**Kick-off: guillotine air nipper with heated blade**

Injection moulders and the integrators who build their robot cells want a nipper that cuts film gates flush as the part leaves the mould. Cold blades whiten or crack brittle plastics, so this one cuts hot. We'll sell it from our catalogue, 400 a year.

**Cutting**
- Closing thrust of 1470 N at 6 bar, as pressure times area. It must withstand 8 bar.
- Opening stroke 20 mm, which the user can shorten; blade speed about 100 mm/s.
- Gates up to 40 mm wide. The cutting gap is open at one side, so the tool can slide over a gate.
- Stub no more than 0.5 mm.
- Blade temperature up to 400 °C.

**Fitting in**
- No more than 110 mm wide, 60 mm thick and 250 mm high, without cables and air fittings. Mass at most 1.5 kg, because it rides on a take-out robot.
- Customers hold it in a round 45 mm clamp, 35 mm deep, or by four M5 screws on a 25 mm square.
- Air connections are G1/8: one in the end face at the clamp, the other on the side. A 5/2 valve outside the tool feeds them with filtered air.
- Optional position switches are the usual 4 mm round magnetic type for C-slots.
- Our existing control box supplies 230 V and 100 W for heating, and reads a type K thermocouple.

**Living with it**
- It works in a guarded robot cell beside the moulding machine, in warm air with plastic dust.
- Exposed metal must be bonded to protective earth.
- A moulder's own workshop must be able to change the air seals with hand tools.

**How we make things**
We are a mid-sized pneumatic tooling firm with machining, sheet metal, welding, assembly and printed prototypes in house. Regular suppliers do castings, mouldings, extrusions, heat treatment, grinding and plating, and stock the usual pneumatic and electrical parts.

The designer's answer:

**What the cut asks for**

At 6 bar, 1470 N needs 1470 / 0.6 = 2450 mm² of piston. At 8 bar the same area gives 1960 N, and I size the load path for that. A film gate may also sit at one end of the edge, so I check that case too. The blade runs at 400 °C, a short way from air seals.

**Getting the thrust through a 45 mm clamp**

One piston of 2450 mm² needs a 56 mm bore. In a body 60 mm thick that leaves 2 mm of wall, too little for switch slots, and it can't enter the clamp.

I choose two 40 mm pistons in tandem. The lower cylinder sits inside the 45 mm shank with a 2.5 mm wall, so the clamping length also does work. Hoop stress at 8 bar is 0.8 × 20 / 2.5 = 6.4 MPa.

Less the 9 mm stem, the area is π/4 × (2 × 40² − 9²) = 2450 mm². Closing air enters at the bottom, pushes the lower piston, then climbs the hollow stem to the upper one. At 100 mm/s the upper piston draws 119 cm³/s through the 3 mm bore, about 17 m/s.

Only the upper piston opens the blade: 1156 mm² × 0.6 = 694 N, ample for a return without load. The room above the lower piston breathes through a 1.5 mm vent.

**Where the thrust ends**

If the blades stopped the stroke, 1960 N would land on an edge 50 mm long and 0.15 mm wide, or 260 MPa at every cycle. Instead a 20 mm boss on the upper piston lands on the cylinder roof, at about 8 MPa. Open, the carrier lands on an M4 screw in the frame. Raising the screw shortens the stroke. At the full 20 mm the pistons still stay 0.5 mm off their floors.

**A C-frame open at one side**

The fixed blade must hang over the moving one from a single spine. An arm in one piece with the aluminium body would save a joint. But the spine's bending alone lifts a steel arm by about 0.08 mm at 1960 N, and aluminium of the same section would lift three times as far. I use 12.7 mm C45 with a spine 24.5 mm wide.

The frame's foot stands in a fork in the body. Two lower 5 mm dowels locate it and carry the cut, one in a hole and one in a slot. Two upper dowels tie the cheeks and pass the frame with play.

The weakest section is in the arm, where a stud hole and a clamp slot nearly coincide. It has about 300 mm³ of modulus. A central cut gives 1960 × 15 / 300 = 98 MPa. A cut at the open end gives 1960 × 40 / 300 = 260 MPa, against a yield of roughly 340 MPa. Neither figure counts the slot's notch or fatigue; both have to be worked out for the arm.

**Keeping the edge in line**

A single round rod would let the blade turn. Two 8 mm rods, 20 mm apart, prevent that, and each runs in 30 mm of oiled bronze bush.

The edge lies 6.35 mm behind the cylinder axis, so that the blade can cut close to the moulding. Each rod therefore carries 980 N and 980 × 6.35 = 6.2 N·m. An M4 × 80 screw of class 12.9 runs through piston and hollow rod into the carrier and clamps with 4.5 kN. The rod's end face stays shut up to (4500 + 980) × 1.26 mm = 6.9 N·m. That leaves a central cut a tenth to spare, less than the usual scatter in tightening, so the joint isn't shown to hold.

**A 400 °C edge above rubber seals**

Four millimetres of mica separate blade and carrier, and the rod seals are fluoroelastomer. A 100 W cartridge, 6.3 × 44.5 mm, lies inside the blade at 11 W/cm².

Screwing the blade down hard would fight its growth of about 0.2 mm over 50 mm. It floats instead: one pin in a hole, one in a slot, and two M3 screws on conical spring washers. Each washer stack keeps 2 × 0.19 = 0.38 mm of travel for the mica's swelling.

The moving blade is stainless 420, tempered at 500 °C, above its working heat.

**Meeting the fixed blade**

The blade also grows about 0.1 mm in height, five times the 0.02 mm gap I want between the edges. Setting the fixed blade against a hot edge could burn a fitter's hand. So it's set cold, on a feeler of 0.02 mm plus all that the gap is measured to lose in heating to 400 °C. The model's note still has it set hot, and must be changed. Two studs push it down onto the feeler, and two M4 screws clamp it through slots.

Its back lies 0.25 mm behind the moving blade's. This keeps the hot back off the moulding and leaves a stub of about 0.25 mm. The 0.6 mm land gives the moving edge something to meet as the cut leans it backward. I estimate that lean at 0.1 to 0.35 mm. At the upper figure the edge would overrun the land by 0.1 mm.

**Making 400 a year**

Body and shank together take about 55 m of aluminium a year. I have one profile extruded, 62 mm round with 54 mm flats and four switch slots, and cut both pieces from it. The slots then line up across the seam without milling. A casting would still need the same bores, faces and threads machined.

Pistons, divider, stem and rods are turned. Frame, carrier and blades are milled; the frame starts as a laser-cut blank. The blades are hardened and then ground. Seals, guide rings, magnet ring, bushes, heater and fasteners are bought.

**Air, heat and earth**

The side port is repeated on both narrow sides and one is plugged. The heater's lead leaves on the open side and hangs beside the body. It needs a glass sleeve, which the parts list doesn't name yet. It is tied to the robot's tooling below a slack loop, so the moving blade doesn't pull on the cartridge. The cartridge has an earth core. The body has its own earth wire, on a thread masked from the anodising.

**Building and servicing**

1. Carrier, mica, blade and heater are joined on the bench.
2. Bushes go into the frame, and the frame is pinned in the fork over the rod seals.
3. The rods go up from the bore and the blade stack sits on them. The upper piston follows, and its screws are tightened with the blade open, where the bushes hold the rods true.
4. Stem, divider, lower piston and shank close the cylinder with four M5 screws.
5. The fixed blade is set last.

For new seals, the work goes backward from the shank. The rod seals come out through the bore, and the frame stays pinned.

**Check against the brief**

- Thrust: met, 1470 N at 6 bar before seal friction.
- 8 bar: to be tested for a central cut, missed off centre. In a central cut the rod joints stay shut only while each screw keeps about 4 kN of its 4.5 kN, and the blade's spring-held base may lift at the front. With full thrust more than about 5.5 mm from the middle, one rod carries under 440 N, its joint holds only (4500 + 440) × 1.26 mm = 6.2 N·m, and it can gape. At the blade's end the frame reaches 260 MPa. Wide gates should be centred, and narrow ones kept near the middle. Rods, rod screws, arm and the blade's hold-down must be made stronger, worked out for 1960 N at either end of the edge; that thickens the frame and draws on the 0.17 kg in hand.
- Stroke: met, 20 mm and adjustable. A standard key stands 18 mm high under the carrier, so strokes below 18 mm need a cut-down key. Speed: to be tested with throttles.
- Gate width: met, 50 mm edge. Side opening: met.
- Stub: 0.25 mm by geometry; to be tested, with the lean. The stronger rods must keep that under 0.25 mm, or the hot edge can reach the moulding.
- 400 °C: to be tested in warm air, together with the carrier's and seals' temperatures. So is the gap after a cold setting: if the mica swells 0.02 mm more than measured, the edges meet. The fixed blade is O1 and would soften if its land ran much above 200 °C; it would then have to be 420 too.
- Size: met, 91.5 × 54 × 223 mm over plug and studs.
- Mass: about 1.3 kg as modelled; to be checked again with the stronger rods and frame, since 4 mm more frame thickness would use up the rest.
- M5 pattern, ports, switches and control box: met, with four M5 on 25 mm, G1/8 in end and side, 4.2 mm slots, and 230 V, 100 W, type K.
- Clamp: the shank fits, at 45 × 39 mm. The piston runs inside the clamped length, so the effect of a hard clamp on the 2.5 mm wall is to be tested.
- Earth: wires provided. Anodising insulates, so the seam faces and the fork must be masked from it too, which the model doesn't ask for so far; continuity across these joints and to the carrier is to be tested.
- Seal change with hand tools: to be tested. The lower piston needs a pin spanner, the stem has no flats and must be held in soft jaws, and the rod seals have to be folded through 8.3 mm holes.
- Dust: to be tested; the rods have no wiper above their bushes, and the open vent draws in cell air at every return, so it needs a filter.
- Volume: met by profile, turning and milling.

With the air off, only friction holds the blade. So a brass block with a handle comes in the box, to keep the blades apart before anyone reaches in. It's as long as the edge, and its steps are 19, 13 and 7 mm thick, because the stroke may have been shortened. It goes in from behind, thin end first, as far as it will. Being loose, it isn't drawn. It doesn't prevent burns, so the blade has to cool first.

The stronger rods, rod screws, arm and hold-down aren't in the model that follows. They hold up its release, since without them the nipper can't take 8 bar all along its edge.

design.py (build123d, millimetres) builds the pieces and their assembly, and ends with product, the parts list, where each made piece names the folder of its shop programs. Its other words: bodies: what moves as one, the first standing still; joins: how the copies of a body hold; joints: a tree, each at 0 in the pose drawn; flexible: thin and springy; stops: copies that meet at the end of a range; cables: drawn only; order: each copy with the way it comes from, and how far; show: about six seconds of the product at work; stands: false if it is held, hung or bolted down; mounted: what a wall, door or bench holds; yearly: how many are made in a year; spec: the ratings, loads, sizes and flows of such a product; drives: what moves each axis; tools: tool points with their payload. Part 1 of 2:

FILE: design.py
from math import hypot, pi, radians, sqrt, tan

from build123d import *


# Threads: major diameter, pitch, tap drill
M2_5 = (2.5, 0.45, 2.05)
M3 = (3, 0.5, 2.5)
M4 = (4, 0.7, 3.3)
M5 = (5, 0.8, 4.2)
M6_FINE = (6, 0.75, 5.25)
G1_8 = (9.728, 0.907, 8.8)  # ISO 228 G1/8 air port
M3_CLEAR, M4_CLEAR, M5_CLEAR = 3.4, 4.5, 5.5
LEAD_IN, EDGE_BREAK = 0.5, 0.3
DRILL_ANGLE = 118

# Closed, the upper piston lands on the roof, so that the thrust never rests on the edges
BORE, STROKE = 40, 20
WORKING_BAR, HIGHEST_BAR = 6, 8
ROOM_OPEN = 0.5  # the pistons stay this far from their floors
STOP_BOSS_D, STOP_BOSS_H = 20, 2  # closing stop on the upper piston; the opening air comes in round it
BORE_LEAD, BORE_LEAD_RISE = 1, 0.4  # seal lead-in at the mouth of each bore

# Profile of body and flange, with four C-slots for 4 mm round magnetic switches
BODY_D, BODY_FLATS = 62, 54
SLOT_X, SLOT_D, SLOT_MOUTH, SLOT_DEPTH = 5, 4.2, 3.2, 4.3
TIE_PITCH, TIE_LENGTH = 38, 50

# Shank
SHANK_D, SHANK_H, SHANK_CHAMFER = 45, 39, 1
SEAM_Z = 46.5
FLOOR_Z = 10.5
SPIGOT_D, SPIGOT_H, SPIGOT_PLAY = 43, 2, 0.05
VENT_D, VENT_Z = 1.5, 44.8
PORT_FACE_D, PORT_THREAD, PORT_DRILL = 15, 7, 8.5
INLET_FACE_DEPTH, INLET_D = 0.5, 4

# Body; heights from the underside of the shank
BODY_TOP, LEDGE_Z, FOOT_Z = 134.5, 90, 100.5
CHEEKS, RIB_W, POCKET_R = 27, 28, 5.5
FORK_PLAY, FOOT_GAP = 0.1, 0.15  # the frame rests on the fork's floor until the lower dowels' domes lift it to its height
MOUNT_PITCH, MOUNT_Z, MOUNT_THREAD, MOUNT_DRILL = 25, 57, 7, 8.3
PORT_Z, PORT_FACE_X, PORT_PASSAGE = 90.25, 30, 4
DOWEL_D, DOWEL_LENGTH, DOWEL_DOME, DOWEL_X, DOWEL_ZS = 5, 25, 0.7, 22.5, (108, 128)
DOWEL_TIGHT = 4.98  # for m6 dowels, pressed in both cheeks
# The lower dowels locate the frame and carry the cut, in a hole and a slot; the upper ones tie the cheeks and pass it with play
DOWEL_SLIP, DOWEL_SLOT, DOWEL_CLEAR = 5.03, 0.4, 5.2
LOCK_Z, LOCK_RECESS_W = 127.5, 14.5
ROD_HOLE = 8.3

# O-rings of 2 mm cord and their grooves
CORD, GLAND_W = 2, 2.6
ROD_GLAND_D, STEM_GLAND_D, DIVIDER_GLAND_D = 11.3, 12.3, 36.8
ROD_RING, STEM_RING, DIVIDER_RING = 8, 9, 36

# Divider
DIVIDER_H, COLLAR_H, COLLAR_FLOAT, DIVIDER_HOLE = 6, 1.2, 0.2, 9.2
DIVIDER_GLAND_Z = 2.3

# Pistons; each groove is (height of its lower flank, width, root diameter)
PISTON_D, LOWER_PISTON_H, UPPER_PISTON_H = 39.6, 11, 16
SEAL_ROOT, SEAL_GROOVE_W, SEAL_W, SEAL_FREE_D = 32, 3.5, 3, 40.6
BAND_ROOT, BAND_GROOVE_W, BAND_W, BAND_D, BAND_SLIT = 37, 3.15, 3, 39.9, 1.5
MAGNET_ROOT, MAGNET_GROOVE_W, MAGNET_W, MAGNET_D = 33, 3.15, 3, 39
LOWER_GROOVES = {"seal": (1.5, SEAL_GROOVE_W, SEAL_ROOT), "band": (6.4, BAND_GROOVE_W, BAND_ROOT)}
UPPER_GROOVES = {"band": (1.8, BAND_GROOVE_W, BAND_ROOT), "seal": (6.4, SEAL_GROOVE_W, SEAL_ROOT), "magnet": (11.3, MAGNET_GROOVE_W, MAGNET_ROOT)}
PILOT_DEPTH = 1.5
ROD_SEAT_D, ROD_SEAT_H = 8.4, 2.5  # lets the upper piston centre itself in the bore before its screws are tightened
NECK_RING, NECK_CORD, NECK_GLAND_D, NECK_GLAND_H, NECK_LEAD = 5, 1, 6.5, 1.4, 0.2  # O-ring in the relief of the stem's lower thread
UPPER_RECESS_D, UPPER_RECESS_H = 16, 3
SPANNER_HOLE_D, SPANNER_HOLE_DEPTH, SPANNER_PITCH = 3, 4, 25
ROD_SCREW_SEAT_D, ROD_SCREW_SEAT_H = 8.5, 8.5
STEM_TAP_DEPTH, STEM_DRILL_DEPTH = 9.2, 10.4

# Hollow stem
STEM_NOMINAL, STEM_D, STEM_BORE, STEM_CROSS_D = 9, 8.96, 3, 2.5
STEM_LOWER_END, STEM_UPPER_END, STEM_RELIEF_D, STEM_RELIEF_W = 9, 8, 4.9, 1.3

# Rods and their bushes. Chromed, a rod is 7.95: it runs with 0.05 of play and sits in the carrier with 0.02
ROD_NOMINAL, ROD_D, ROD_CHROME_UM, ROD_PITCH = 8, 7.93, 10, 20
ROD_LEAD, ROD_LEAD_RISE = 1, 0.3  # seal lead-in at each end
ROD_SCREW_LENGTH = 80
ROD_PILOT_D, ROD_PILOT_DEPTH = 7.97, 2.5
BUSH_D, BUSH_LENGTH, BUSH_PRESS = 10, 15, 0.03  # sold with an E7 bore, which closes to 8 H7 on the sizing mandrel that presses it in
BUSH_REAM_DEPTH, BUSH_DRILL_D, BUSH_DRILL_DEPTH = 30.2, 9.8, 30.8

# C-frame
FRAME_T, FRAME_TOP, FRAME_BACK, SPINE_X, ARM_END, FOOT_END = 12.7, 220, -59.5, -35, 25, 30.3
ARM_Z, OUTER_R, INNER_R, TOE_R = 195.5, 30, 8, 2
REBATE_X, REBATE_Z, REBATE_R, WEB_T = -26, 208, 3.2, 4.4
EYE_D, EYE_AT = 13.5, (-40.5, 121.5)
SMALL_HOLE_D, SMALL_HOLES = 5.5, ((-47.5, 165.5), (0, 213.5))
CLAMP_PITCH, CLAMP_Z, CLAMP_LENGTH = 28, 201, 8
CLAMP_RISE, CLAMP_DROP = 0.5, 1  # the fixed blade's travel in its slots
STUD_XS, STUD_Y, STUD_TAP_DEPTH, STUD_DRILL_DEPTH = (-15, 19.5), 2.7, 14.1, 15.2
STUD_LENGTH, STOP_LENGTH, LOCK_LENGTH = 16, 16, 12
STOP_THREAD = 17
PAD_D, PAD_LENGTH, PAD_HOLE, PAD_MOUTH_DEPTH = 3, 3.3, 3.2, 1.6  # the pad lies wholly inside the frame

# Blades lie on their flat backs: x along the edge, y up the blade, z toward the bevel
EDGE_Z, EDGE_LAND = 189.5, 0.15
EDGE_GAP = 0.02  # the studs set the fixed blade down on a feeler, with the moving blade hot and the piston on its stop
# The fixed blade's back lies 0.25 behind the moving one's: it keeps the hot back off the moulding, and the cutting force springs the edge into line with it
FIXED_L, FIXED_H, FIXED_T, FIXED_LAND, FIXED_CORNER_R, FIXED_BEVEL_ANGLE = 51, 17.5, 4.4, 0.6, 3, 30
BLADE_L, BLADE_H, BLADE_FOOT_H, BLADE_BEVEL_H, BLADE_BEVEL_ANGLE = 50, 25, 3, 2, 35
BLADE_SHOULDER_H, BLADE_HOLLOW_H, BLADE_FLANK_ANGLE, BLADE_HOLLOW_R = 9.5, 14.3, 18, 6
HEATER_BORE, HEATER_D, HEATER_L, HEATER_UP, HEATER_IN = 6.35, 6.3, 44.5, 8, 4.35  # cartridge heater 1/4 x 1 3/4 inch
HEATER_BORE_DEPTH, HEATER_BORE_DRILL, HEATER_BORE_DRILL_DEPTH = HEATER_L, 6.1, HEATER_L + 0.6  # the lead leaves the cartridge clear of the bore's edge
KNOCK_OUT_D = 4.5  # a 4 mm punch drives a seized cartridge out
HEATER_SCREW_PITCH, HEATER_SCREW_UP, HEATER_SCREW_L, HEATER_SPOT_D, HEATER_SPOT_Z = 20, 5.5, 4, 5, 10.7
HEATER_TAP_DEPTH, HEATER_DRILL_DEPTH = 4.8, 5.5
INSULATOR_T, CARRIER_T = 4, 5
MICA = "rigid mica laminate, silicone bonded, 500 C continuous"
BOSS_D, BOSS_H, BOSS_HOLE = 7, 2, 7.2  # bosses on the carrier lengthen the rod screws' threads

# The hot blade floats on the carrier
# Its screws stand forward of the middle, against the cut's tilt, and have room to follow its growth
BLADE_SCREW_PITCH, BLADE_SCREW_Y, BLADE_SCREW_LENGTH = 38, -1.8, 12
BLADE_RELIEF_DEPTH, BLADE_TAP_DEPTH, BLADE_DRILL_DEPTH = 1, 5.5, 7
# Two nested pairs of DIN 6796 washers lie rim to rim under each head; tightened to 0.3 N m, they keep travel for the hot mica's swelling
DISC_HOLE, DISC_D, DISC_T, DISC_FREE_H, DISC_H = 3.2, 7, 0.6, 0.85, 0.79
DISC_PACKS, DISCS_NESTED = 2, 2
DISC_SEAT_D, DISC_SEAT_H = 7.4, 4
# Two pins in the carrier set the edge's line: the middle one in a hole, the other in a slot along the blade
PIN_D, PIN_LENGTH, PIN_XS, PIN_Y = 2.5, 12, (0, -16), 3.5
PIN_TIGHT, PIN_SLIP, PIN_CLEAR, PIN_SLOT, PIN_DEPTH, PIN_DRILL, PIN_DRILL_DEPTH, PIN_LEAD = 2.49, 2.53, 2.7, 0.6, 3.4, 2.35, 3.9, 0.2

# Port plug and lead
PLUG_D, PLUG_HEAD, PLUG_THREAD, PLUG_KEY = 14.5, 2, 5.5, 5
PLUG_RING, PLUG_CORD, PLUG_GLAND_D, PLUG_GLAND_H = 10, 1.5, 13.5, 1.15
WASHER_D, WASHER_HOLE, WASHER_T = 8, 4.2, 1
LEAD_D, CORE_D, CORE_TAIL = 4, 1.1, 14
EARTH_D, LUG_D, LUG_T, LUG_REACH, LUG_BARREL_D, LUG_BARREL_L, LOCK_WASHER_T = 2, 8, 0.8, 5.6, 3, 5, 0.5

# Sizes that follow
BODY_H = BODY_TOP - SEAM_Z
SLOT_Y = BODY_FLATS / 2 - SLOT_DEPTH + SLOT_D / 2
FORK_W = FRAME_T + FORK_PLAY
FORK_Z = FOOT_Z - FOOT_GAP
FOOT_H = BODY_TOP - FOOT_Z
WEB_Y = WEB_T / 2
REBATE_DEPTH = FRAME_T / 2 - WEB_Y
DIVIDER_Z = SEAM_Z + SPIGOT_H
COUNTERBORE_H = SPIGOT_H + COLLAR_H + COLLAR_FLOAT
LOWER_PISTON_Z = FLOOR_Z + ROOM_OPEN + STROKE
UPPER_PISTON_Z = DIVIDER_Z + DIVIDER_H + ROOM_OPEN + STROKE
ROOF_Z = UPPER_PISTON_Z + UPPER_PISTON_H + STOP_BOSS_H
STEM_Z = LOWER_PISTON_Z + LOWER_PISTON_H - PILOT_DEPTH
STEM_L = UPPER_PISTON_Z + UPPER_RECESS_H + PILOT_DEPTH - STEM_Z
STEM_CROSS_Z = STEM_L - PILOT_DEPTH - UPPER_RECESS_H / 2
BLADE_Z, FIXED_Z = EDGE_Z - BLADE_H, EDGE_Z + EDGE_GAP
CARRIER_Z = BLADE_Z - INSULATOR_T - CARRIER_T
ROD_Z = UPPER_PISTON_Z + UPPER_PISTON_H - ROD_SEAT_H + WASHER_T
ROD_L = CARRIER_Z + ROD_PILOT_DEPTH - ROD_Z
HEATER_Y, HEATER_Z = FRAME_T / 2 - HEATER_IN, BLADE_Z + HEATER_UP
STOP_Z = CARRIER_Z - STROKE
DISCS, DISC_PACK_H = DISC_PACKS * DISCS_NESTED, DISC_H + (DISCS_NESTED - 1) * DISC_T
CLOSING_AREA = pi / 4 * (2 * BORE**2 - STEM_NOMINAL**2)
CLOSING_FORCE, HIGHEST_FORCE = (round(CLOSING_AREA * bar / 10) for bar in (WORKING_BAR, HIGHEST_BAR))


def pair(pitch):
    return (-pitch / 2, pitch / 2)


ROD_XS = pair(ROD_PITCH)
TIES = [(x, y) for x in pair(TIE_PITCH) for y in pair(TIE_PITCH)]
MOUNTS = [(x, z) for x in pair(MOUNT_PITCH) for z in (MOUNT_Z, MOUNT_Z + MOUNT_PITCH)]
DOWELS = [(x, z) for z in DOWEL_ZS for x in (-DOWEL_X, DOWEL_X)]
LOCATING_DOWEL, SLOT_DOWEL, *TIE_DOWELS = DOWELS
BLADE_SCREWS = [(x, BLADE_SCREW_Y) for x in pair(BLADE_SCREW_PITCH)]
PINS = [(x, PIN_Y) for x in PIN_XS]
STUD_HOLES = [(side * x, side * STUD_Y) for side in (1, -1) for x in STUD_XS]  # the second pair serves a blade in the front rebate

STAND = (Align.CENTER, Align.CENTER, Align.MIN)
HANG = (Align.CENTER, Align.CENTER, Align.MAX)


# Features that several pieces share; holes run down from the active locations
def point_length(d):
    return d / 2 / tan(radians(DRILL_ANGLE / 2))


def countersink(d, lead):
    Cone(d / 2, d / 2 + lead, lead, align=HANG, mode=Mode.SUBTRACT)


def flat_hole(d, depth, lead=0):
    Cylinder(d / 2, depth, align=HANG, mode=Mode.SUBTRACT)
    if lead:
        countersink(d, lead)


def drilled_hole(d, depth, lead=0):
    flat_hole(d, depth, lead)
    with Locations((0, 0, -depth)):
        Cone(0, d / 2, point_length(d), align=HANG, mode=Mode.SUBTRACT)


def tapped_hole(thread, depth, drill_depth, lead=0):
    flat_hole(thread[0], depth, lead)
    drilled_hole(thread[2], drill_depth)


def air_port(passage_d, passage_depth):
    flat_hole(G1_8[0], PORT_THREAD)
    flat_hole(G1_8[2], PORT_DRILL)
    flat_hole(passage_d, passage_depth)


def facing(origin, way):
    return Plane(origin, z_dir=way)


def half_section(points):
    """A section in (radius, height), to be revolved about Z."""
    with BuildSketch(Plane.XZ) as section:
        Polygon(*points, align=None)
    return section.sketch


def ring_groove(z, width, inner_d, outer_d):
    revolve(half_section([(inner_d / 2, z), (outer_d / 2, z), (outer_d / 2, z + width), (inner_d / 2, z + width)]), Axis.Z, mode=Mode.SUBTRACT)


def corners_at(sketch, *points):
    return [v for v in sketch.vertices() if any(hypot(v.X - x, v.Y - y) < 0.01 for x, y in points)]


def body_outline():
    with BuildSketch() as outline:
        Circle(BODY_D / 2)
        Rectangle(BODY_D, BODY_FLATS, mode=Mode.INTERSECT)
    return outline.sketch


def switch_slots():
    with BuildSketch() as slots:
        with GridLocations(2 * SLOT_X, 2 * SLOT_Y, 2, 2):
            Circle(SLOT_D / 2)
        with GridLocations(2 * SLOT_X, BODY_FLATS, 2, 2):
            Rectangle(SLOT_MOUTH, SLOT_D)
    return slots.sketch


def body_profile():
    with BuildSketch() as profile:
        add(body_outline())
        add(switch_slots(), mode=Mode.SUBTRACT)
    return profile.sketch


def make_body():
    """Upper cylinder with the fork for the frame; the origin is the middle of the seam face."""
    ledge, fork, roof = LEDGE_Z - SEAM_Z, FORK_Z - SEAM_Z, ROOF_Z - SEAM_Z
    with BuildPart() as body:
        extrude(body_outline(), BODY_H)
        # The broken edges of body and flange make the seam a fine vee
        chamfer(body.edges().group_by(Axis.Z)[0], EDGE_BREAK)
        extrude(switch_slots(), BODY_H, mode=Mode.SUBTRACT)
        # Bore, with the counterbore for the divider's collar and the shank's spigot
        revolve(half_section([(0, 0), (SPIGOT_D / 2 + EDGE_BREAK, 0), (SPIGOT_D / 2, EDGE_BREAK), (SPIGOT_D / 2, COUNTERBORE_H),
                              (BORE / 2 + BORE_LEAD_RISE, COUNTERBORE_H), (BORE / 2, COUNTERBORE_H + BORE_LEAD), (BORE / 2, roof), (0, roof)]), Axis.Z, mode=Mode.SUBTRACT)
        # Four pockets for the tie screws leave the cheeks and their ribs
        with BuildSketch(Plane.XY.offset(ledge)):
            with GridLocations(RIB_W + BODY_D, CHEEKS + BODY_D, 2, 2):
                RectangleRounded(BODY_D, BODY_D, POCKET_R)
        extrude(amount=BODY_H, mode=Mode.SUBTRACT)
        # The ribs slope from the flats to the cheeks
        with BuildSketch(Plane.YZ):
            Polygon((BODY_FLATS / 2, ledge), (BODY_D, ledge), (BODY_D, BODY_H), (CHEEKS / 2, BODY_H), align=None)
            mirror(about=Plane.YZ)
        extrude(amount=BODY_D, both=True, mode=Mode.SUBTRACT)
        # Fork with its lead-in
        with BuildSketch(Plane.YZ):
            Polygon((0, fork), (FORK_W / 2, fork), (FORK_W / 2, BODY_H - EDGE_BREAK), (FORK_W / 2 + EDGE_BREAK, BODY_H), (0, BODY_H), align=None)
            mirror(about=Plane.YZ)
        extrude(amount=BODY_D, both=True, mode=Mode.SUBTRACT)
        # Rod holes and the seats of the rod seals; with the rods drawn, the seals are changed from the bore and the frame stays pinned
        with Locations(*[(x, 0, fork) for x in ROD_XS]):
            flat_hole(ROD_HOLE, fork - roof)
            flat_hole(ROD_GLAND_D, GLAND_W, EDGE_BREAK)
        with Locations(*[(x, y, ledge) for x, y in TIES]):
            flat_hole(M5_CLEAR, ledge)
        # Both flats are alike, so that the frame can face either way
        for side in (-1, 1):
            out = (0, side, 0)
            with BuildSketch(Plane((0, side * CHEEKS / 2, LOCK_Z - SEAM_Z), x_dir=(0, 0, 1), z_dir=out)):
                SlotCenterPoint((LOCK_RECESS_W / 2, 0), (0, 0), LOCK_RECESS_W)
            extrude(amount=BODY_FLATS / 2, mode=Mode.SUBTRACT)
            with Locations(facing((0, side * CHEEKS / 2, LOCK_Z - SEAM_Z), out)):
                flat_hole(M4[0], CHEEKS / 2)
            with Locations(*[facing((x, side * CHEEKS / 2, z - SEAM_Z), out) for x, z in DOWELS]):
                flat_hole(DOWEL_TIGHT, CHEEKS / 2, EDGE_BREAK)
            with Locations(*[facing((x, side * BODY_FLATS / 2, z - SEAM_Z), out) for x, z in MOUNTS]):
                tapped_hole(M5, MOUNT_THREAD, MOUNT_DRILL)
        # Opening ports, G1/8, one on each narrow side
        with Locations(*[facing((side * PORT_FACE_X, 0, PORT_Z - SEAM_Z), (side, 0, 0)) for side in (-1, 1)]):
            Cylinder(PORT_FACE_D / 2, BODY_D / 2, align=STAND, mode=Mode.SUBTRACT)
            air_port(PORT_PASSAGE, PORT_FACE_X - BORE / 2 + 1)
    return body.part


def make_shank():
    """Lower cylinder, clamping shank and flange."""
    top = SEAM_Z + SPIGOT_H
    spigot_r = (SPIGOT_D - SPIGOT_PLAY) / 2
    with BuildPart() as shank:
        extrude(body_outline().moved(Location((0, 0, SHANK_H))), SEAM_Z - SHANK_H)
        chamfer(shank.edges().group_by(Axis.Z)[-1], EDGE_BREAK)
        extrude(switch_slots(), SEAM_Z, mode=Mode.SUBTRACT)
        Cylinder(SHANK_D / 2, SHANK_H, align=STAND)
        chamfer(shank.edges().group_by(Axis.Z)[0], SHANK_CHAMFER)
        with Locations((0, 0, SEAM_Z)):
            Cylinder(spigot_r, SPIGOT_H, align=STAND)
        chamfer(shank.edges().group_by(Axis.Z)[-1], EDGE_BREAK)
        revolve(half_section([(0, FLOOR_Z), (BORE / 2, FLOOR_Z), (BORE / 2, top - BORE_LEAD), (BORE / 2 + BORE_LEAD_RISE, top), (0, top)]), Axis.Z, mode=Mode.SUBTRACT)
        # Closing port, G1/8, in a spot face
        with Locations(facing((0, 0, INLET_FACE_DEPTH), (0, 0, -1))):
            Cylinder(PORT_FACE_D / 2, INLET_FACE_DEPTH, align=STAND, mode=Mode.SUBTRACT)
            air_port(INLET_D, FLOOR_Z)
        with Locations(*[(x, y, SEAM_Z) for x, y in TIES]):
            flat_hole(M5[0], SEAM_Z - SHANK_H)
        # The room over the lower piston breathes through this vent
        with Locations(facing((0, -BODY_FLATS / 2, VENT_Z), (0, -1, 0))):
            flat_hole(VENT_D, BODY_FLATS / 2)
    return shank.part


def make_divider():
    """Wall between the two cylinders, trapped by its collar"""
    collar_r, plug_r, hole_r = (SPIGOT_D - 2 * SPIGOT_PLAY) / 2, (BORE - SPIGOT_PLAY) / 2, DIVIDER_HOLE / 2
    with BuildPart() as divider:
        revolve(half_section([(hole_r + EDGE_BREAK, 0), (collar_r, 0), (collar_r, COLLAR_H - EDGE_BREAK), (collar_r - EDGE_BREAK, COLLAR_H), (plug_r, COLLAR_H),
                              (plug_r, DIVIDER_H - EDGE_BREAK), (plug_r - EDGE_BREAK, DIVIDER_H), (hole_r + EDGE_BREAK, DIVIDER_H),
                              (hole_r, DIVIDER_H - EDGE_BREAK), (hole_r, EDGE_BREAK)]), Axis.Z)
        ring_groove(DIVIDER_GLAND_Z, GLAND_W, DIVIDER_GLAND_D, BORE)
        ring_groove((DIVIDER_H - GLAND_W) / 2, GLAND_W, STEM_NOMINAL, STEM_GLAND_D)
    return divider.part


def make_lower_piston():
    """Pushes the stem on the closing stroke; an O-ring seals the stem's thread"""
    with BuildPart() as piston:
        Cylinder(PISTON_D / 2, LOWER_PISTON_H, align=STAND)
        chamfer(piston.edges().filter_by(GeomType.CIRCLE), LEAD_IN)
        for z, width, root in LOWER_GROOVES.values():
            ring_groove(z, width, root, BORE)
        with Locations((0, 0, LOWER_PISTON_H)):
            flat_hole(STEM_NOMINAL, PILOT_DEPTH, EDGE_BREAK)
            flat_hole(M6_FINE[0], LOWER_PISTON_H)
            with Locations((0, 0, -PILOT_DEPTH)):
                flat_hole(NECK_GLAND_D, NECK_GLAND_H, NECK_LEAD)
        # Holes for a face pin spanner
        with Locations(*[facing((x, 0, 0), (0, 0, -1)) for x in pair(SPANNER_PITCH)]):
            drilled_hole(SPANNER_HOLE_D, SPANNER_HOLE_DEPTH)
    return piston.part


def make_upper_piston():
    """Carries the magnet, both rods and the closing stop; the stem's air comes out in its recess"""
    with BuildPart() as piston:
        Cylinder(PISTON_D / 2, UPPER_PISTON_H, align=STAND)
        chamfer(piston.edges().filter_by(GeomType.CIRCLE), LEAD_IN)
        for z, width, root in UPPER_GROOVES.values():
            ring_groove(z, width, root, BORE)
        with Locations(facing((0, 0, 0), (0, 0, -1))):
            flat_hole(UPPER_RECESS_D, UPPER_RECESS_H)
            with Locations((0, 0, -UPPER_RECESS_H)):
                flat_hole(STEM_NOMINAL, PILOT_DEPTH, EDGE_BREAK)
            with Locations((0, 0, -UPPER_RECESS_H - PILOT_DEPTH)):
                flat_hole(M6_FINE[0], STEM_TAP_DEPTH)
                flat_hole(M6_FINE[2], STEM_DRILL_DEPTH)
        with Locations(*[facing((x, 0, 0), (0, 0, -1)) for x in ROD_XS]):
            flat_hole(ROD_SCREW_SEAT_D, ROD_SCREW_SEAT_H)
        with Locations((0, 0, UPPER_PISTON_H)):
            Cylinder(STOP_BOSS_D / 2, STOP_BOSS_H, align=STAND)
        chamfer(piston.edges().group_by(Axis.Z)[-1], EDGE_BREAK)
        with Locations(*[(x, 0, UPPER_PISTON_H + STOP_BOSS_H) for x in ROD_XS]):
            flat_hole(ROD_SEAT_D, STOP_BOSS_H + ROD_SEAT_H, EDGE_BREAK)
            flat_hole(M4_CLEAR, UPPER_PISTON_H)
    return piston.part


def stud_end(thread, length, relief_d, relief_w, shaft_d):
    """A threaded end as (radius, distance from its shoulder), from the shaft to the tip."""
    r = thread[0] / 2
    return [(shaft_d / 2, -EDGE_BREAK), (shaft_d / 2 - EDGE_BREAK, 0), (relief_d / 2, 0), (relief_d / 2, relief_w), (r, relief_w), (r, length - LEAD_IN), (r - LEAD_IN, length)]


def make_stem():
    """Couples the pistons and leads the closing air under the upper one"""
    lower = stud_end(M6_FINE, STEM_LOWER_END, STEM_RELIEF_D, STEM_RELIEF_W, STEM_D)
    upper = stud_end(M6_FINE, STEM_UPPER_END, STEM_RELIEF_D, STEM_RELIEF_W, STEM_D)
    with BuildPart() as stem:
        revolve(half_section([(0, -STEM_LOWER_END), *[(r, -s) for r, s in reversed(lower)], *[(r, STEM_L + s) for r, s in upper], (0, STEM_L + STEM_UPPER_END)]), Axis.Z)
        with Locations(facing((0, 0, -STEM_LOWER_END), (0, 0, -1))):
            flat_hole(STEM_BORE, STEM_LOWER_END + STEM_L + STEM_UPPER_END)
        with Locations(facing((STEM_NOMINAL / 2, 0, STEM_CROSS_Z), (1, 0, 0))):
            flat_hole(STEM_CROSS_D, STEM_NOMINAL)
    return stem.part


def make_rod():
    """Alike at both ends. One screw runs through piston and rod into the carrier; copper washers seal it on both sides of the piston"""
    with BuildPart() as rod:
        revolve(half_section([(M4_CLEAR / 2, 0), (ROD_D / 2 - ROD_LEAD_RISE, 0), (ROD_D / 2, ROD_LEAD),
                              (ROD_D / 2, ROD_L - ROD_LEAD), (ROD_D / 2 - ROD_LEAD_RISE, ROD_L), (M4_CLEAR / 2, ROD_L)]), Axis.Z)
    return rod.part


# The frame's outline as (x, height above its underside, corner radius)
FRAME_OUTLINE = [(x, z - FOOT_Z, r) for x, z, r in [
    (FOOT_END, FOOT_Z, 0), (FOOT_END, BODY_TOP, TOE_R), (SPINE_X, BODY_TOP, INNER_R), (SPINE_X, ARM_Z, INNER_R),
    (ARM_END, ARM_Z, 0), (ARM_END, FRAME_TOP, 0), (FRAME_BACK, FRAME_TOP, OUTER_R), (FRAME_BACK, FOOT_Z, OUTER_R)]]


def make_frame():
    """C-frame; the origin is on the cylinder's axis, in the underside of the foot."""
    front = (0, -1, 0)
    with BuildPart() as frame:
        with BuildSketch(Plane.XZ) as outline:
            Polygon(*[(x, z) for x, z, _ in FRAME_OUTLINE], align=None)
            for x, z, r in FRAME_OUTLINE:
                if r:
                    fillet(corners_at(outline, (x, z)), r)
            with Locations((EYE_AT[0], EYE_AT[1] - FOOT_Z)):
                Circle(EYE_D / 2, mode=Mode.SUBTRACT)
            with Locations(*[(x, z - FOOT_Z) for x, z in SMALL_HOLES]):
                Circle(SMALL_HOLE_D / 2, mode=Mode.SUBTRACT)
            # Slots let the fixed blade be set up or down
            with Locations(*[(x, CLAMP_Z + (CLAMP_RISE - CLAMP_DROP) / 2 - FOOT_Z) for x in pair(CLAMP_PITCH)]):
                SlotCenterToCenter(CLAMP_RISE + CLAMP_DROP, M4_CLEAR, rotation=90, mode=Mode.SUBTRACT)
            with Locations((LOCATING_DOWEL[0], LOCATING_DOWEL[1] - FOOT_Z)):
                Circle(DOWEL_SLIP / 2, mode=Mode.SUBTRACT)
            with Locations((SLOT_DOWEL[0], SLOT_DOWEL[1] - FOOT_Z)):
                SlotCenterToCenter(DOWEL_SLOT, DOWEL_SLIP, mode=Mode.SUBTRACT)
            with Locations(*[(x, z - FOOT_Z) for x, z in TIE_DOWELS]):
                Circle(DOWEL_CLEAR / 2, mode=Mode.SUBTRACT)
        extrude(amount=FRAME_T / 2, both=True)
        chamfer([edge for face in frame.faces().filter_by(Axis.Y) for edge in face.outer_wire().edges()], EDGE_BREAK)
        # A rebate on each side of the arm leaves the web for the fixed blade
        with BuildSketch(Plane.XZ.offset(WEB_Y), Plane.XZ.offset(-FRAME_T / 2)):
            with Locations((REBATE_X, REBATE_Z - FOOT_Z)):
                RectangleRounded(2 * FIXED_L, 2 * FIXED_H, REBATE_R, align=(Align.MIN, Align.MAX))
        extrude(amount=REBATE_DEPTH, mode=Mode.SUBTRACT)
        with Locations(*[(x, y, FRAME_TOP - FOOT_Z) for x, y in STUD_HOLES]):
            tapped_hole(M4, STUD_TAP_DEPTH, STUD_DRILL_DEPTH)
        with Locations(*[facing((x, side * FRAME_T / 2, z - FOOT_Z), (0, side, 0)) for x, z in DOWELS for side in (-1, 1)]):
            countersink(DOWEL_D + 2 * (EDGE_BREAK - LEAD_IN), LEAD_IN)
        # Bush seats open from below
        with Locations(*[facing((x, 0, 0), (0, 0, -1)) for x in ROD_XS]):
            flat_hole(BUSH_D, BUSH_REAM_DEPTH, EDGE_BREAK)
            drilled_hole(BUSH_DRILL_D, BUSH_DRILL_DEPTH)
            flat_hole(ROD_HOLE, FOOT_H)
        # Stop screw, and the hole for its lock pad. Its ISO 2936 2 mm key stands 18 high and fits under the closed carrier
        with Locations(facing((0, 0, 0), (0, 0, -1))):
            drilled_hole(M4_CLEAR, FOOT_H - STOP_THREAD)
            flat_hole(M4[0], FOOT_H)
        with Locations(facing((0, -FRAME_T / 2, LOCK_Z - FOOT_Z), front)):
            flat_hole(M4_CLEAR, PAD_MOUTH_DEPTH)
            flat_hole(PAD_HOLE, FRAME_T / 2)
    return frame.part


def make_carrier():
    """Bar on the rods' ends."""
    with BuildPart() as carrier:
        Box(BLADE_L, FRAME_T, CARRIER_T, align=STAND)
        with Locations(*[(x, 0, CARRIER_T) for x in ROD_XS]):
            Cylinder(BOSS_D / 2, BOSS_H, align=STAND)
        # Both pilots are finished in one set-up, and set the rods' pitch
        with Locations(*[facing((x, 0, 0), (0, 0, -1)) for x in ROD_XS]):
            flat_hole(ROD_PILOT_D, ROD_PILOT_DEPTH, EDGE_BREAK)
            flat_hole(M4[0], CARRIER_T + BOSS_H)
        with Locations(*[facing((x, y, 0), (0, 0, -1)) for x, y in BLADE_SCREWS]):
            flat_hole(DISC_SEAT_D, DISC_SEAT_H)
            flat_hole(M3_CLEAR, CARRIER_T)
        with Locations(*[facing((x, y, 0), (0, 0, -1)) for x, y in PINS]):
            flat_hole(PIN_TIGHT, CARRIER_T, PIN_LEAD)
    return carrier.part


def make_insulator():
    """Mica plate that keeps the blade's heat from the rods and their seals."""
    with BuildPart() as insulator:
        with BuildSketch():
            Rectangle(BLADE_L, FRAME_T)
            with Locations(*BLADE_SCREWS):
                Circle(M3_CLEAR / 2, mode=Mode.SUBTRACT)
            with Locations(*PINS):
                Circle(PIN_CLEAR / 2, mode=Mode.SUBTRACT)
            with GridLocations(ROD_PITCH, 0, 2, 1):
                Circle(BOSS_HOLE / 2, mode=Mode.SUBTRACT)
        extrude(amount=INSULATOR_T)
    return insulator.part


# The moving blade's front as (height, thickness, corner radius), from its base to its edge
BEVEL_T = EDGE_LAND + BLADE_BEVEL_H * tan(radians(BLADE_BEVEL_ANGLE))
FLANK_SLOPE = tan(radians(BLADE_FLANK_ANGLE))
BLADE_FRONT = [
    (0, FRAME_T, 0), (BLADE_FOOT_H, FRAME_T, 0), (BLADE_SHOULDER_H, FRAME_T - (BLADE_SHOULDER_H - BLADE_FOOT_H) * FLANK_SLOPE, 0),
    (BLADE_HOLLOW_H, BEVEL_T + (BLADE_H - BLADE_BEVEL_H - BLADE_HOLLOW_H) * FLANK_SLOPE, BLADE_HOLLOW_R),
    (BLADE_H - BLADE_BEVEL_H, BEVEL_T, 0), (BLADE_H, EDGE_LAND, 0)]


def make_moving_blade():
    """Heated blade; the origin is the middle of the corner between its base and its back."""
    with BuildPart() as blade:
        with BuildSketch(Plane.YZ) as section:
            Polygon((0, 0), (BLADE_H, 0), *[(y, z) for y, z, _ in reversed(BLADE_FRONT)], align=None)
            fillet(corners_at(section, *[(y, z) for y, z, r in BLADE_FRONT if r]), BLADE_HOLLOW_R)
        extrude(amount=BLADE_L / 2, both=True)
        with Locations(facing((BLADE_L / 2, HEATER_UP, HEATER_IN), (1, 0, 0))):
            flat_hole(HEATER_BORE, HEATER_BORE_DEPTH, EDGE_BREAK)
            drilled_hole(HEATER_BORE_DRILL, HEATER_BORE_DRILL_DEPTH)
            flat_hole(KNOCK_OUT_D, BLADE_L)
        # Screws that lock the heater, each in a spot face
        with Locations(*[(x, HEATER_SCREW_UP, HEATER_SPOT_Z) for x in pair(HEATER_SCREW_PITCH)]):
            Cylinder(HEATER_SPOT_D / 2, FRAME_T, align=STAND, mode=Mode.SUBTRACT)
            tapped_hole(M2_5, HEATER_TAP_DEPTH, HEATER_DRILL_DEPTH)
        # The tap drills in the base run out into the heater's bore; their screws stop short of it
        with Locations(*[facing((x, 0, FRAME_T / 2 - y), (0, -1, 0)) for x, y in BLADE_SCREWS]):
            flat_hole(M3_CLEAR, BLADE_RELIEF_DEPTH)
            tapped_hole(M3, BLADE_TAP_DEPTH, BLADE_DRILL_DEPTH)
        # Hole and slot for the carrier's pins
        hole, slot = [Plane((x, 0, FRAME_T / 2 - y), x_dir=(1, 0, 0), z_dir=(0, -1, 0)) for x, y in PINS]
        with Locations(hole):
            flat_hole(PIN_SLIP, PIN_DEPTH, PIN_LEAD)
            flat_hole(PIN_DRILL, PIN_DRILL_DEPTH)
        with BuildSketch(slot):
            SlotCenterToCenter(PIN_SLOT, PIN_SLIP)
        extrude(amount=-PIN_DEPTH, mode=Mode.SUBTRACT)
    return blade.part


def make_fixed_blade():
    """Counter blade; the origin is the middle of the corner between its land and its back."""
    bevel_h = (FIXED_T - FIXED_LAND) / tan(radians(FIXED_BEVEL_ANGLE))
    with BuildPart() as blade:
        with BuildSketch() as outline:
            Rectangle(FIXED_L, FIXED_H, align=(Align.CENTER, Align.MIN))
            fillet(outline.vertices().group_by(Axis.Y)[-1], FIXED_CORNER_R)
            with Locations(*[(x, CLAMP_Z - EDGE_Z) for x in pair(CLAMP_PITCH)]):
                Circle(M4[0] / 2, mode=Mode.SUBTRACT)
        extrude(amount=FIXED_T)
        with BuildSketch(Plane.YZ):
            Polygon((0, FIXED_LAND), (bevel_h, FIXED_T), (0, FIXED_T), align=None)
        extrude(amount=FIXED_L, both=True, mode=Mode.SUBTRACT)
    return blade.part


def make_lock_pad():
    """Spares the stop screw's thread from the lock screw's tip"""
    with BuildPart() as pad:
        Cylinder(PAD_D / 2, PAD_LENGTH, align=STAND)
        chamfer(pad.edges().group_by(Axis.Z)[-1], EDGE_BREAK)
    return pad.part


# Bought parts
CAP_HEADS = {2.5: (4.5, 2), 4: (7, 3), 5: (8.5, 4)}  # ISO 4762: head diameter, key
BUTTON_D, BUTTON_H, BUTTON_RIM, BUTTON_TOP_D, BUTTON_KEY = 5.7, 1.65, 0.25, 2.4, 2  # ISO 7380 M3
TIP_CHAMFER = 0.12  # in thread diameters


def hex_socket(z, key, depth):
    with BuildSketch(Plane.XY.offset(z)) as socket:
        RegularPolygon(key / 2, 6, major_radius=False)
    extrude(socket.sketch, -depth, mode=Mode.SUBTRACT)


def make_cap_screw(d, length):
    head_d, key = CAP_HEADS[d]
    with BuildPart() as screw:
        Cylinder(head_d / 2, d, align=STAND)
        chamfer(screw.edges().group_by(Axis.Z)[-1], d / 10)
        Cylinder(d / 2, length, align=HANG)
        chamfer(screw.edges().group_by(Axis.Z)[0], TIP_CHAMFER * d)
        hex_socket(d, key, 0.55 * d)
    return screw.part


def make_button_screw(length):
    with BuildPart() as screw:
        with BuildSketch(Plane.XZ):
            with BuildLine():
                Polyline((BUTTON_TOP_D / 2, BUTTON_H), (0, BUTTON_H), (0, 0), (BUTTON_D / 2, 0), (BUTTON_D / 2, BUTTON_RIM))
                RadiusArc((BUTTON_TOP_D / 2, BUTTON_H), (BUTTON_D / 2, BUTTON_RIM), M3[0])
            make_face()
        revolve(axis=Axis.Z)
        Cylinder(M3[0] / 2, length, align=HANG)
        chamfer(screw.edges().group_by(Axis.Z)[0], TIP_CHAMFER * M3[0])
        hex_socket(BUTTON_H, BUTTON_KEY, 0.6 * BUTTON_H)
    return screw.part


def make_spring_washer():
    """Conical washer at its fitted height; its rim stands on z = 0."""
    with BuildPart() as washer:
        revolve(half_section([(DISC_D / 2, 0), (DISC_D / 2, DISC_T), (DISC_HOLE / 2, DISC_H), (DISC_HOLE / 2, DISC_H - DISC_T)]), Axis.Z)
    return washer.part


def make_set_screw(d, length):
    with BuildPart() as screw:
        Cylinder(d / 2, length, align=HANG)
        chamfer(screw.edges().group_by(Axis.Z)[0], TIP_CHAMFER * d)
        chamfer(screw.edges().group_by(Axis.Z)[-1], d / 10)
        hex_socket(0, d / 2, 0.6 * d)
    return screw.part


def make_nut(d, flats, height):
    corner_r = flats / sqrt(3)
    bevel = (corner_r - flats / 2) * tan(radians(30))
    with BuildPart() as nut:
        with BuildSketch():
            RegularPolygon(flats / 2, 6, major_radius=False)
        extrude(amount=height)
        revolve(half_section([(d / 2, 0), (flats / 2 - 0.1, 0), (corner_r + 0.1, bevel + 0.1), (corner_r + 0.1, height - bevel - 0.1), (flats / 2 - 0.1, height), (d / 2, height)]), Axis.Z, mode=Mode.INTERSECT)
    return nut.part


def make_dowel():
    """DIN 7 pin; its length is measured between the domes, and its middle is z = 0."""
    r, half = DOWEL_D / 2, DOWEL_LENGTH / 2
    with BuildPart() as dowel:
        with BuildSketch(Plane.XZ):
            with BuildLine():
                TangentArc((0, half + DOWEL_DOME), (r, half), tangent=(1, 0))
                Line((r, half), (r, -half))
                TangentArc((0, -half - DOWEL_DOME), (r, -half), tangent=(1, 0))
                Line((0, -half - DOWEL_DOME), (0, half + DOWEL_DOME))
            make_face()
        revolve(axis=Axis.Z)
    return dowel.part


def make_blade_pin():
    with BuildPart() as pin:
        Cylinder(PIN_D / 2, PIN_LENGTH, align=STAND)
        chamfer(pin.edges().filter_by(GeomType.CIRCLE), PIN_D / 10)
    return pin.part


def make_o_ring(bore, cord):
    with BuildPart() as ring:
        Torus((bore + cord) / 2, cord / 2)
    return ring.part


def make_plain_ring(inner_d, outer_d, height):
    with BuildPart() as ring:
        with BuildSketch():
            Circle(outer_d / 2)
            Circle(inner_d / 2, mode=Mode.SUBTRACT)
        extrude(amount=height)
    return ring.part


def make_guide_ring():
    with BuildPart() as ring:
        add(make_plain_ring(BAND_ROOT, BAND_D, BAND_W))
        Box(BAND_SLIT, BORE, BAND_W, align=(Align.CENTER, Align.MIN, Align.MIN), mode=Mode.SUBTRACT)
    return ring.part


def make_bush():
    """The bore is drawn as fitted."""
    with BuildPart() as bush:
        add(make_plain_ring(ROD_NOMINAL, BUSH_D + BUSH_PRESS, BUSH_LENGTH))
        chamfer(bush.edges().filter_by(GeomType.CIRCLE), EDGE_BREAK)
    return bush.part


def make_piston_seal():
    """Double-acting seal of oval section at its free size; its middle plane is z = 0."""
    inner_r, outer_r = SEAL_ROOT / 2 - 0.2, SEAL_FREE_D / 2
    with BuildPart() as seal:
        with BuildSketch(Plane.XZ):
            with Locations(((inner_r + outer_r) / 2, 0)):
                SlotOverall(outer_r - inner_r, SEAL_W)
        revolve(axis=Axis.Z)
    return seal.part


def make_plug():
    with BuildPart() as plug:
        Cylinder(PLUG_D / 2, PLUG_HEAD, align=STAND)
        chamfer(plug.edges().group_by(Axis.Z)[-1], LEAD_IN)
        Cylinder(G1_8[0] / 2, PLUG_THREAD, align=HANG)
        chamfer(plug.edges().group_by(Axis.Z)[0], LEAD_IN)
        ring_groove(0, PLUG_GLAND_H, G1_8[0], PLUG_GLAND_D)
        hex_socket(PLUG_HEAD, PLUG_KEY, PLUG_KEY)
    return plug.part


def make_earth_lug():
    """Right-angle ring terminal; its tongue points along +Y and its barrel along +Z."""
    with BuildPart() as lug:
        with BuildSketch():
            Circle(LUG_D / 2)
            Rectangle(LUG_BARREL_D - 1, LUG_REACH, align=(Align.CENTER, Align.MIN))
            Circle(WASHER_HOLE / 2, mode=Mode.SUBTRACT)
        extrude(amount=LUG_T)
        with Locations((0, LUG_REACH, 0)):
            Cylinder(LUG_BARREL_D / 2, LUG_BARREL_L, align=STAND)
    return lug.part


def make_heater():
    with BuildPart() as heater:
        Cylinder(HEATER_D / 2, HEATER_L, align=STAND)
        chamfer(heater.edges().group_by(Axis.Z)[0], EDGE_BREAK)
    return heater.part


# Turns that point a piece's own +Z the named way
TO_FRONT, TO_BACK, TO_RIGHT, TO_FLOOR = (90, 0, 0), (-90, 0, 0), (0, 90, 0), (180, 0, 0)
DISC_SEAT_Z = CARRIER_Z + DISC_SEAT_H
BLADE_SCREW_Z = DISC_SEAT_Z - DISC_PACKS * DISC_PACK_H
ROD_WASHER_Z = UPPER_PISTON_Z + ROD_SCREW_SEAT_H - WASHER_T
PAD_Y = -M4[0] / 2 - PAD_LENGTH
# The rim of each heater screw's tip bears on the cartridge
TIP_BELOW_AXIS = HEATER_UP - HEATER_SCREW_UP - M2_5[0] * (0.5 - TIP_CHAMFER)
HEATER_SCREW_Y = HEATER_Y - sqrt((HEATER_D / 2) ** 2 - TIP_BELOW_AXIS**2) - HEATER_SCREW_L
HEATER_X = BLADE_L / 2 - HEATER_BORE_DEPTH


def in_groove(piston_z, groove, width=0):
    z, groove_w, _ = groove
    return Location((0, 0, piston_z + z + (groove_w - width) / 2))


def in_stack(x, y, k):
    """The k-th spring washer from the carrier's seat; the nested packs face each way in turn."""
    pack, layer = divmod(k, DISCS_NESTED)
    top = DISC_SEAT_Z - pack * DISC_PACK_H - layer * DISC_T
    return Location((x, y, top), TO_FLOOR) if pack % 2 else Location((x, y, top - DISC_H))

if __name__ == "__main__":
    rod, bush, dowel = make_rod(), make_bush(), make_dowel()
    piston_seal, guide_ring = make_piston_seal(), make_guide_ring()
    rod_seal, washer = make_o_ring(ROD_RING, CORD), make_plain_ring(WASHER_HOLE, WASHER_D, WASHER_T)
    tie_screw, rod_screw, clamp_screw = make_cap_screw(5, TIE_LENGTH), make_cap_screw(4, ROD_SCREW_LENGTH), make_cap_screw(4, CLAMP_LENGTH)
    heater_screw, blade_screw = make_cap_screw(2.5, HEATER_SCREW_L), make_button_screw(BLADE_SCREW_LENGTH)
    spring_washer, blade_pin = make_spring_washer(), make_blade_pin()
    stud, stud_nut = make_set_screw(4, STUD_LENGTH), make_nut(4, 7, 2)
    assembly = Compound(children=[
        Location((0, 0, SEAM_Z)) * make_body(),  # Body-1
        Location((0, 0, 0)) * make_shank(),  # Shank-1
        *[Location((x, y, LEDGE_Z)) * tie_screw for x, y in TIES],  # Tie screw
        Location((0, 0, DIVIDER_Z)) * make_divider(),  # Divider-1
        Location((0, 0, DIVIDER_Z + DIVIDER_GLAND_Z + GLAND_W / 2)) * make_o_ring(DIVIDER_RING, CORD),  # Divider seal-1
        Location((0, 0, DIVIDER_Z + DIVIDER_H / 2)) * make_o_ring(STEM_RING, CORD),  # Stem seal-1
        *[Location((x, 0, FORK_Z - GLAND_W / 2)) * rod_seal for x in ROD_XS],  # Rod seal
        Location((PORT_FACE_X, 0, PORT_Z), TO_RIGHT) * make_plug(),  # Port plug-1
        Location((PORT_FACE_X + PLUG_GLAND_H / 2, 0, PORT_Z), TO_RIGHT) * make_o_ring(PLUG_RING, PLUG_CORD),  # Plug seal-1
        Location((0, 0, FOOT_Z)) * make_frame(),  # Frame-1
        *[Location((x, 0, z), TO_BACK) * dowel for x, z in DOWELS],  # Dowel
        *[Location((x, 0, FOOT_Z + k * BUSH_LENGTH)) * bush for k in (1, 0) for x in ROD_XS],  # Bush
        Location((0, 0, STOP_Z)) * make_set_screw(4, STOP_LENGTH),  # Stop screw-1
        Location((0, PAD_Y, LOCK_Z), TO_BACK) * make_lock_pad(),  # Lock pad-1
        Location((0, PAD_Y - LOCK_LENGTH, LOCK_Z), TO_FRONT) * make_set_screw(4, LOCK_LENGTH),  # Lock screw-1
        Location((0, -CHEEKS / 2, LOCK_Z), TO_FRONT) * make_nut(4, 7, 3.2),  # Lock nut-1
        Location((0, CHEEKS / 2, LOCK_Z), TO_BACK) * make_earth_lug(),  # Earth lug-1
        Location((0, CHEEKS / 2 + LUG_T, LOCK_Z), TO_BACK) * make_plain_ring(WASHER_HOLE, WASHER_D, LOCK_WASHER_T),  # Lock washer-1
        Location((0, CHEEKS / 2 + LUG_T + LOCK_WASHER_T, LOCK_Z), TO_BACK) * make_cap_screw(4, 6),  # Earth screw-1
        Location((0, WEB_Y + FIXED_T, FIXED_Z), TO_FRONT) * make_fixed_blade(),  # Fixed blade-1
        *[Location((x, -WEB_Y, CLAMP_Z + EDGE_GAP), TO_FRONT) * clamp_screw for x in pair(CLAMP_PITCH)],  # Clamp screw
        *[Location((x, STUD_Y, FIXED_Z + FIXED_H + STUD_LENGTH)) * stud for x in STUD_XS],  # Stud
        *[Location((x, STUD_Y, FRAME_TOP)) * stud_nut for x in STUD_XS],  # Stud nut
        Location((0, 0, LOWER_PISTON_Z)) * make_lower_piston(),  # Lower piston-1
        Location((0, 0, UPPER_PISTON_Z)) * make_upper_piston(),  # Upper piston-1
        in_groove(LOWER_PISTON_Z, LOWER_GROOVES["seal"]) * piston_seal,  # Piston seal-1
        in_groove(UPPER_PISTON_Z, UPPER_GROOVES["seal"]) * piston_seal,  # Piston seal-2
        in_groove(LOWER_PISTON_Z, LOWER_GROOVES["band"], BAND_W) * guide_ring,  # Guide ring-1
        in_groove(UPPER_PISTON_Z, UPPER_GROOVES["band"], BAND_W) * guide_ring,  # Guide ring-2
        in_groove(UPPER_PISTON_Z, UPPER_GROOVES["magnet"], MAGNET_W) * make_plain_ring(MAGNET_ROOT, MAGNET_D, MAGNET_W),  # Magnet ring-1
        Location((0, 0, STEM_Z)) * make_stem(),  # Stem-1
        Location((0, 0, STEM_Z - STEM_RELIEF_W / 2)) * make_o_ring(NECK_RING, NECK_CORD),  # Neck seal-1
        *[Location((x, 0, ROD_Z)) * rod for x in ROD_XS],  # Rod
        *[Location((x, 0, z)) * washer for z in (ROD_WASHER_Z, ROD_Z - WASHER_T) for x in ROD_XS],  # Sealing washer
        *[Location((x, 0, ROD_WASHER_Z), TO_FLOOR) * rod_screw for x in ROD_XS],  # Rod screw
        Location((0, 0, CARRIER_Z)) * make_carrier(),  # Carrier-1
        Location((0, 0, CARRIER_Z + CARRIER_T)) * make_insulator(),  # Insulator-1
        Location((0, FRAME_T / 2, BLADE_Z), TO_FRONT) * make_moving_blade(),  # Moving blade-1
        *[Location((x, y, CARRIER_Z)) * blade_pin for x, y in PINS],  # Blade pin
        *[in_stack(x, y, k) * spring_washer for k in range(DISCS) for x, y in BLADE_SCREWS],  # Spring washer
        *[Location((x, y, BLADE_SCREW_Z), TO_FLOOR) * blade_screw for x, y in BLADE_SCREWS],  # Blade screw
        Location((HEATER_X, HEATER_Y, HEATER_Z), TO_RIGHT) * make_heater(),  # Heater-1
        *[Location((x, HEATER_SCREW_Y, BLADE_Z + HEATER_SCREW_UP), TO_FRONT) * heater_screw for x in pair(HEATER_SCREW_PITCH)],  # Heater screw
    ])


def copies(name, count):
    return [f"{name}-{k + 1}" for k in range(count)]


def thread(size, male, start, end):
    return {"male": male, "d": size[0], "pitch": size[1], "from": list(start), "to": list(end)}


UP, DOWN, FRONT, BACK, RIGHT = [0, 0, 1], [0, 0, -1], [0, -1, 0], [0, 1, 0], [1, 0, 0]
LEAD_END = [50, HEATER_Y, 55]
LEAD_WAY = [["slide", [HEATER_X + HEATER_L, HEATER_Y, HEATER_Z + 0.7], [1, 0, -0.25]], ["slide", [37, HEATER_Y, 167], [1, 0, -0.8]],
            ["slide", [46, HEATER_Y, 150], [0.15, 0, -1]], ["frame", LEAD_END, DOWN]]
# The body's earth wire runs down the rear shoulder and joins the lead, clear of switch slots, mounting face and clamping shank
EARTH_Y = HEATER_Y + (LEAD_D + EARTH_D) / 2
EARTH_WAY = [["frame", [0, CHEEKS / 2 + LUG_BARREL_L, LOCK_Z - LUG_REACH], BACK], ["frame", [7, 25.5, 118], [1, 0, -0.7]],
             ["frame", [21, 25.5, 98], DOWN], ["frame", [21, 25.5, 82], DOWN], ["frame", [36, 17, 67], [1, -0.7, -0.4]],
             ["frame", [LEAD_END[0], EARTH_Y, LEAD_END[2]], DOWN], ["frame", [LEAD_END[0], EARTH_Y, LEAD_END[2] - CORE_TAIL], DOWN]]
# Live, neutral, earth from the cartridge's sheath, and the thermocouple's two legs, all inside the lead's sleeve
CORES = ["brown plastic", "blue plastic", "green and yellow plastic", "green plastic", "white plastic"]
BLACK_ANODISED, BLACKENED, BRIGHT_STEEL = "#35393b anodised aluminium", "blackened steel", "zinc steel"

product = {
    "name": "Guillotine air nipper with heated blade, 40 bore tandem",
    "yearly": 400,
    "pieces": {
        "Body": {"folder": "body", "material": "aluminium 6061-T6", "finish": BLACK_ANODISED,
                 "threads": [thread(M4, False, (0, side * CHEEKS / 2, LOCK_Z - SEAM_Z), (0, side * FORK_W / 2, LOCK_Z - SEAM_Z)) for side in (-1, 1)]},
        "Shank": {"folder": "shank", "material": "aluminium 6061-T6", "finish": BLACK_ANODISED},
        "Divider": {"folder": "divider", "material": "aluminium 6061-T6", "finish": "aluminium"},
        "Lower piston": {"folder": "lower_piston", "material": "aluminium 6061-T6", "finish": "aluminium",
                         "threads": [thread(M6_FINE, False, (0, 0, 0), (0, 0, LOWER_PISTON_H - PILOT_DEPTH - NECK_GLAND_H))]},
        "Upper piston": {"folder": "upper_piston", "material": "aluminium 6061-T6", "finish": "aluminium",
                         "threads": [thread(M6_FINE, False, (0, 0, UPPER_RECESS_H + PILOT_DEPTH), (0, 0, UPPER_RECESS_H + PILOT_DEPTH + STEM_TAP_DEPTH))]},
        "Stem": {"folder": "stem", "material": "stainless steel 303", "finish": "stainless steel",
                 "threads": [thread(M6_FINE, True, (0, 0, -STEM_RELIEF_W), (0, 0, -STEM_LOWER_END)),
                             thread(M6_FINE, True, (0, 0, STEM_L + STEM_RELIEF_W), (0, 0, STEM_L + STEM_UPPER_END))]},
        "Rod": {"folder": "rod", "material": "alloy steel 42CrMo4", "finish": "chrome"},
        "Frame": {"folder": "frame", "material": "steel C45", "finish": BRIGHT_STEEL},
        "Carrier": {"folder": "carrier", "material": "alloy steel 42CrMo4", "finish": BRIGHT_STEEL,
                    "threads": [thread(M4, False, (x, 0, ROD_PILOT_DEPTH), (x, 0, CARRIER_T + BOSS_H)) for x in ROD_XS]},
        "Insulator": {"folder": "insulator", "material": "mica laminate", "stock": MICA, "finish": "#b3a37c plastic"},
        # Tempered twice at 500 C, this steel (1.2083) keeps 50 HRC after years at 400 C and doesn't scale round the heater.
        "Moving blade": {"folder": "moving_blade", "material": "stainless steel 420", "finish": BLACKENED,
                         "threads": [thread(M3, False, (x, BLADE_RELIEF_DEPTH, FRAME_T / 2 - y), (x, BLADE_TAP_DEPTH, FRAME_T / 2 - y)) for x, y in BLADE_SCREWS]},
        "Fixed blade": {"folder": "fixed_blade", "material": "tool steel O1", "finish": BLACKENED},
        "Lock pad": {"folder": "lock_pad", "material": "brass C360", "finish": "brass"},
        "Tie screw": {"bought": f"ISO4762 M5x{TIE_LENGTH}", "finish": BRIGHT_STEEL},
        "Rod screw": {"bought": f"ISO4762 M4x{ROD_SCREW_LENGTH} 12.9", "finish": BLACKENED},
        "Clamp screw": {"bought": f"ISO4762 M4x{CLAMP_LENGTH}", "finish": BRIGHT_STEEL},
        "Heater screw": {"bought": f"ISO4762 M2.5x{HEATER_SCREW_L}", "finish": "stainless steel"},
        # Blade screws, their washers and the heater go in with anti-seize paste
        "Blade screw": {"bought": f"ISO7380 M3x{BLADE_SCREW_LENGTH} A4-80", "finish": "stainless steel"},
        "Spring washer": {"bought": f"conical spring washer DIN 6796 M3, 1.4568, {DISC_HOLE} x {DISC_D} x {DISC_T}, free height {DISC_FREE_H}",
                          "material": "stainless spring steel 301", "finish": "stainless steel", "grams": 0.14},
        "Blade pin": {"bought": f"ISO2338 {PIN_D}x{PIN_LENGTH}", "finish": "stainless steel"},
        "Stud": {"bought": f"ISO4026 M4x{STUD_LENGTH}", "finish": BRIGHT_STEEL},
        "Stud nut": {"bought": "ISO4035 M4", "finish": BRIGHT_STEEL},
        "Stop screw": {"bought": f"ISO4026 M4x{STOP_LENGTH}", "finish": BRIGHT_STEEL},
        "Lock screw": {"bought": f"ISO4026 M4x{LOCK_LENGTH}", "finish": BRIGHT_STEEL},
        "Lock nut": {"bought": "ISO4032 M4", "finish": BRIGHT_STEEL},
        # The rear cheek's spare lock thread, masked from the anodising, earths the metalwork
        "Earth screw": {"bought": "ISO4762 M4x6", "finish": BRIGHT_STEEL},
        "Earth lug": {"bought": "right-angle ring terminal M4 for 1 mm2, tinned copper", "material": "copper", "finish": "tin", "grams": 0.6},
        "Lock washer": {"bought": "toothed lock washer DIN 6797 A M4", "material": "spring steel", "finish": BRIGHT_STEEL, "grams": 0.1},
        "Dowel": {"bought": f"dowel pin DIN 7 {DOWEL_D} m6 x {DOWEL_LENGTH}, domed ends", "material": "steel C45", "finish": "steel", "grams": 4},
        "Bush": {"bought": "plain bush 8 E7 x 10 r7 x 15, oiled sintered bronze", "material": "sintered bronze", "finish": "bronze", "grams": 3},
        "Piston seal": {"bought": "double-acting pneumatic piston seal 40 x 32 x 3, NBR", "material": "rubber NBR", "finish": "black rubber", "grams": 1.8},
        "Guide ring": {"bought": "split piston guide ring 40 x 37 x 3, filled PTFE", "material": "PTFE", "finish": "#6b5a45 plastic", "grams": 1.2, "flexible": True},
        "Magnet ring": {"bought": "flexible piston magnet ring 39 x 33 x 3, rubber-bonded ferrite", "material": "rubber NBR", "finish": "#3a2f2a rubber", "grams": 3.7},
        "Divider seal": {"bought": f"ORING {DIVIDER_RING}x{CORD}", "material": "rubber NBR"},
        "Stem seal": {"bought": f"ORING {STEM_RING}x{CORD}", "material": "rubber NBR"},
        "Neck seal": {"bought": f"ORING {NECK_RING}x{NECK_CORD}", "material": "rubber NBR"},
        "Rod seal": {"bought": f"ORING {ROD_RING}x{CORD}", "material": "rubber FKM"},
        "Plug seal": {"bought": f"ORING {PLUG_RING}x{PLUG_CORD}", "material": "rubber NBR"},
        "Sealing washer": {"bought": "sealing washer DIN 7603 A 4 x 8, copper", "material": "copper", "finish": "copper", "grams": 0.3},
        "Port plug": {"bought": "blanking plug G1/8 with hexagon socket, nickel-plated brass", "material": "brass C360", "finish": "nickel", "grams": 6,
                      "threads": [thread(G1_8, True, (0, 0, 0), (0, 0, -PLUG_THREAD))]},
        "Heater": {"bought": "cartridge heater 1/4 inch 230 V 100 W with type K thermocouple, earth core and swaged-in flexible 1.2 m lead", "material": "stainless steel 304", "finish": "#4a4640 stainless steel", "grams": 8},
    },
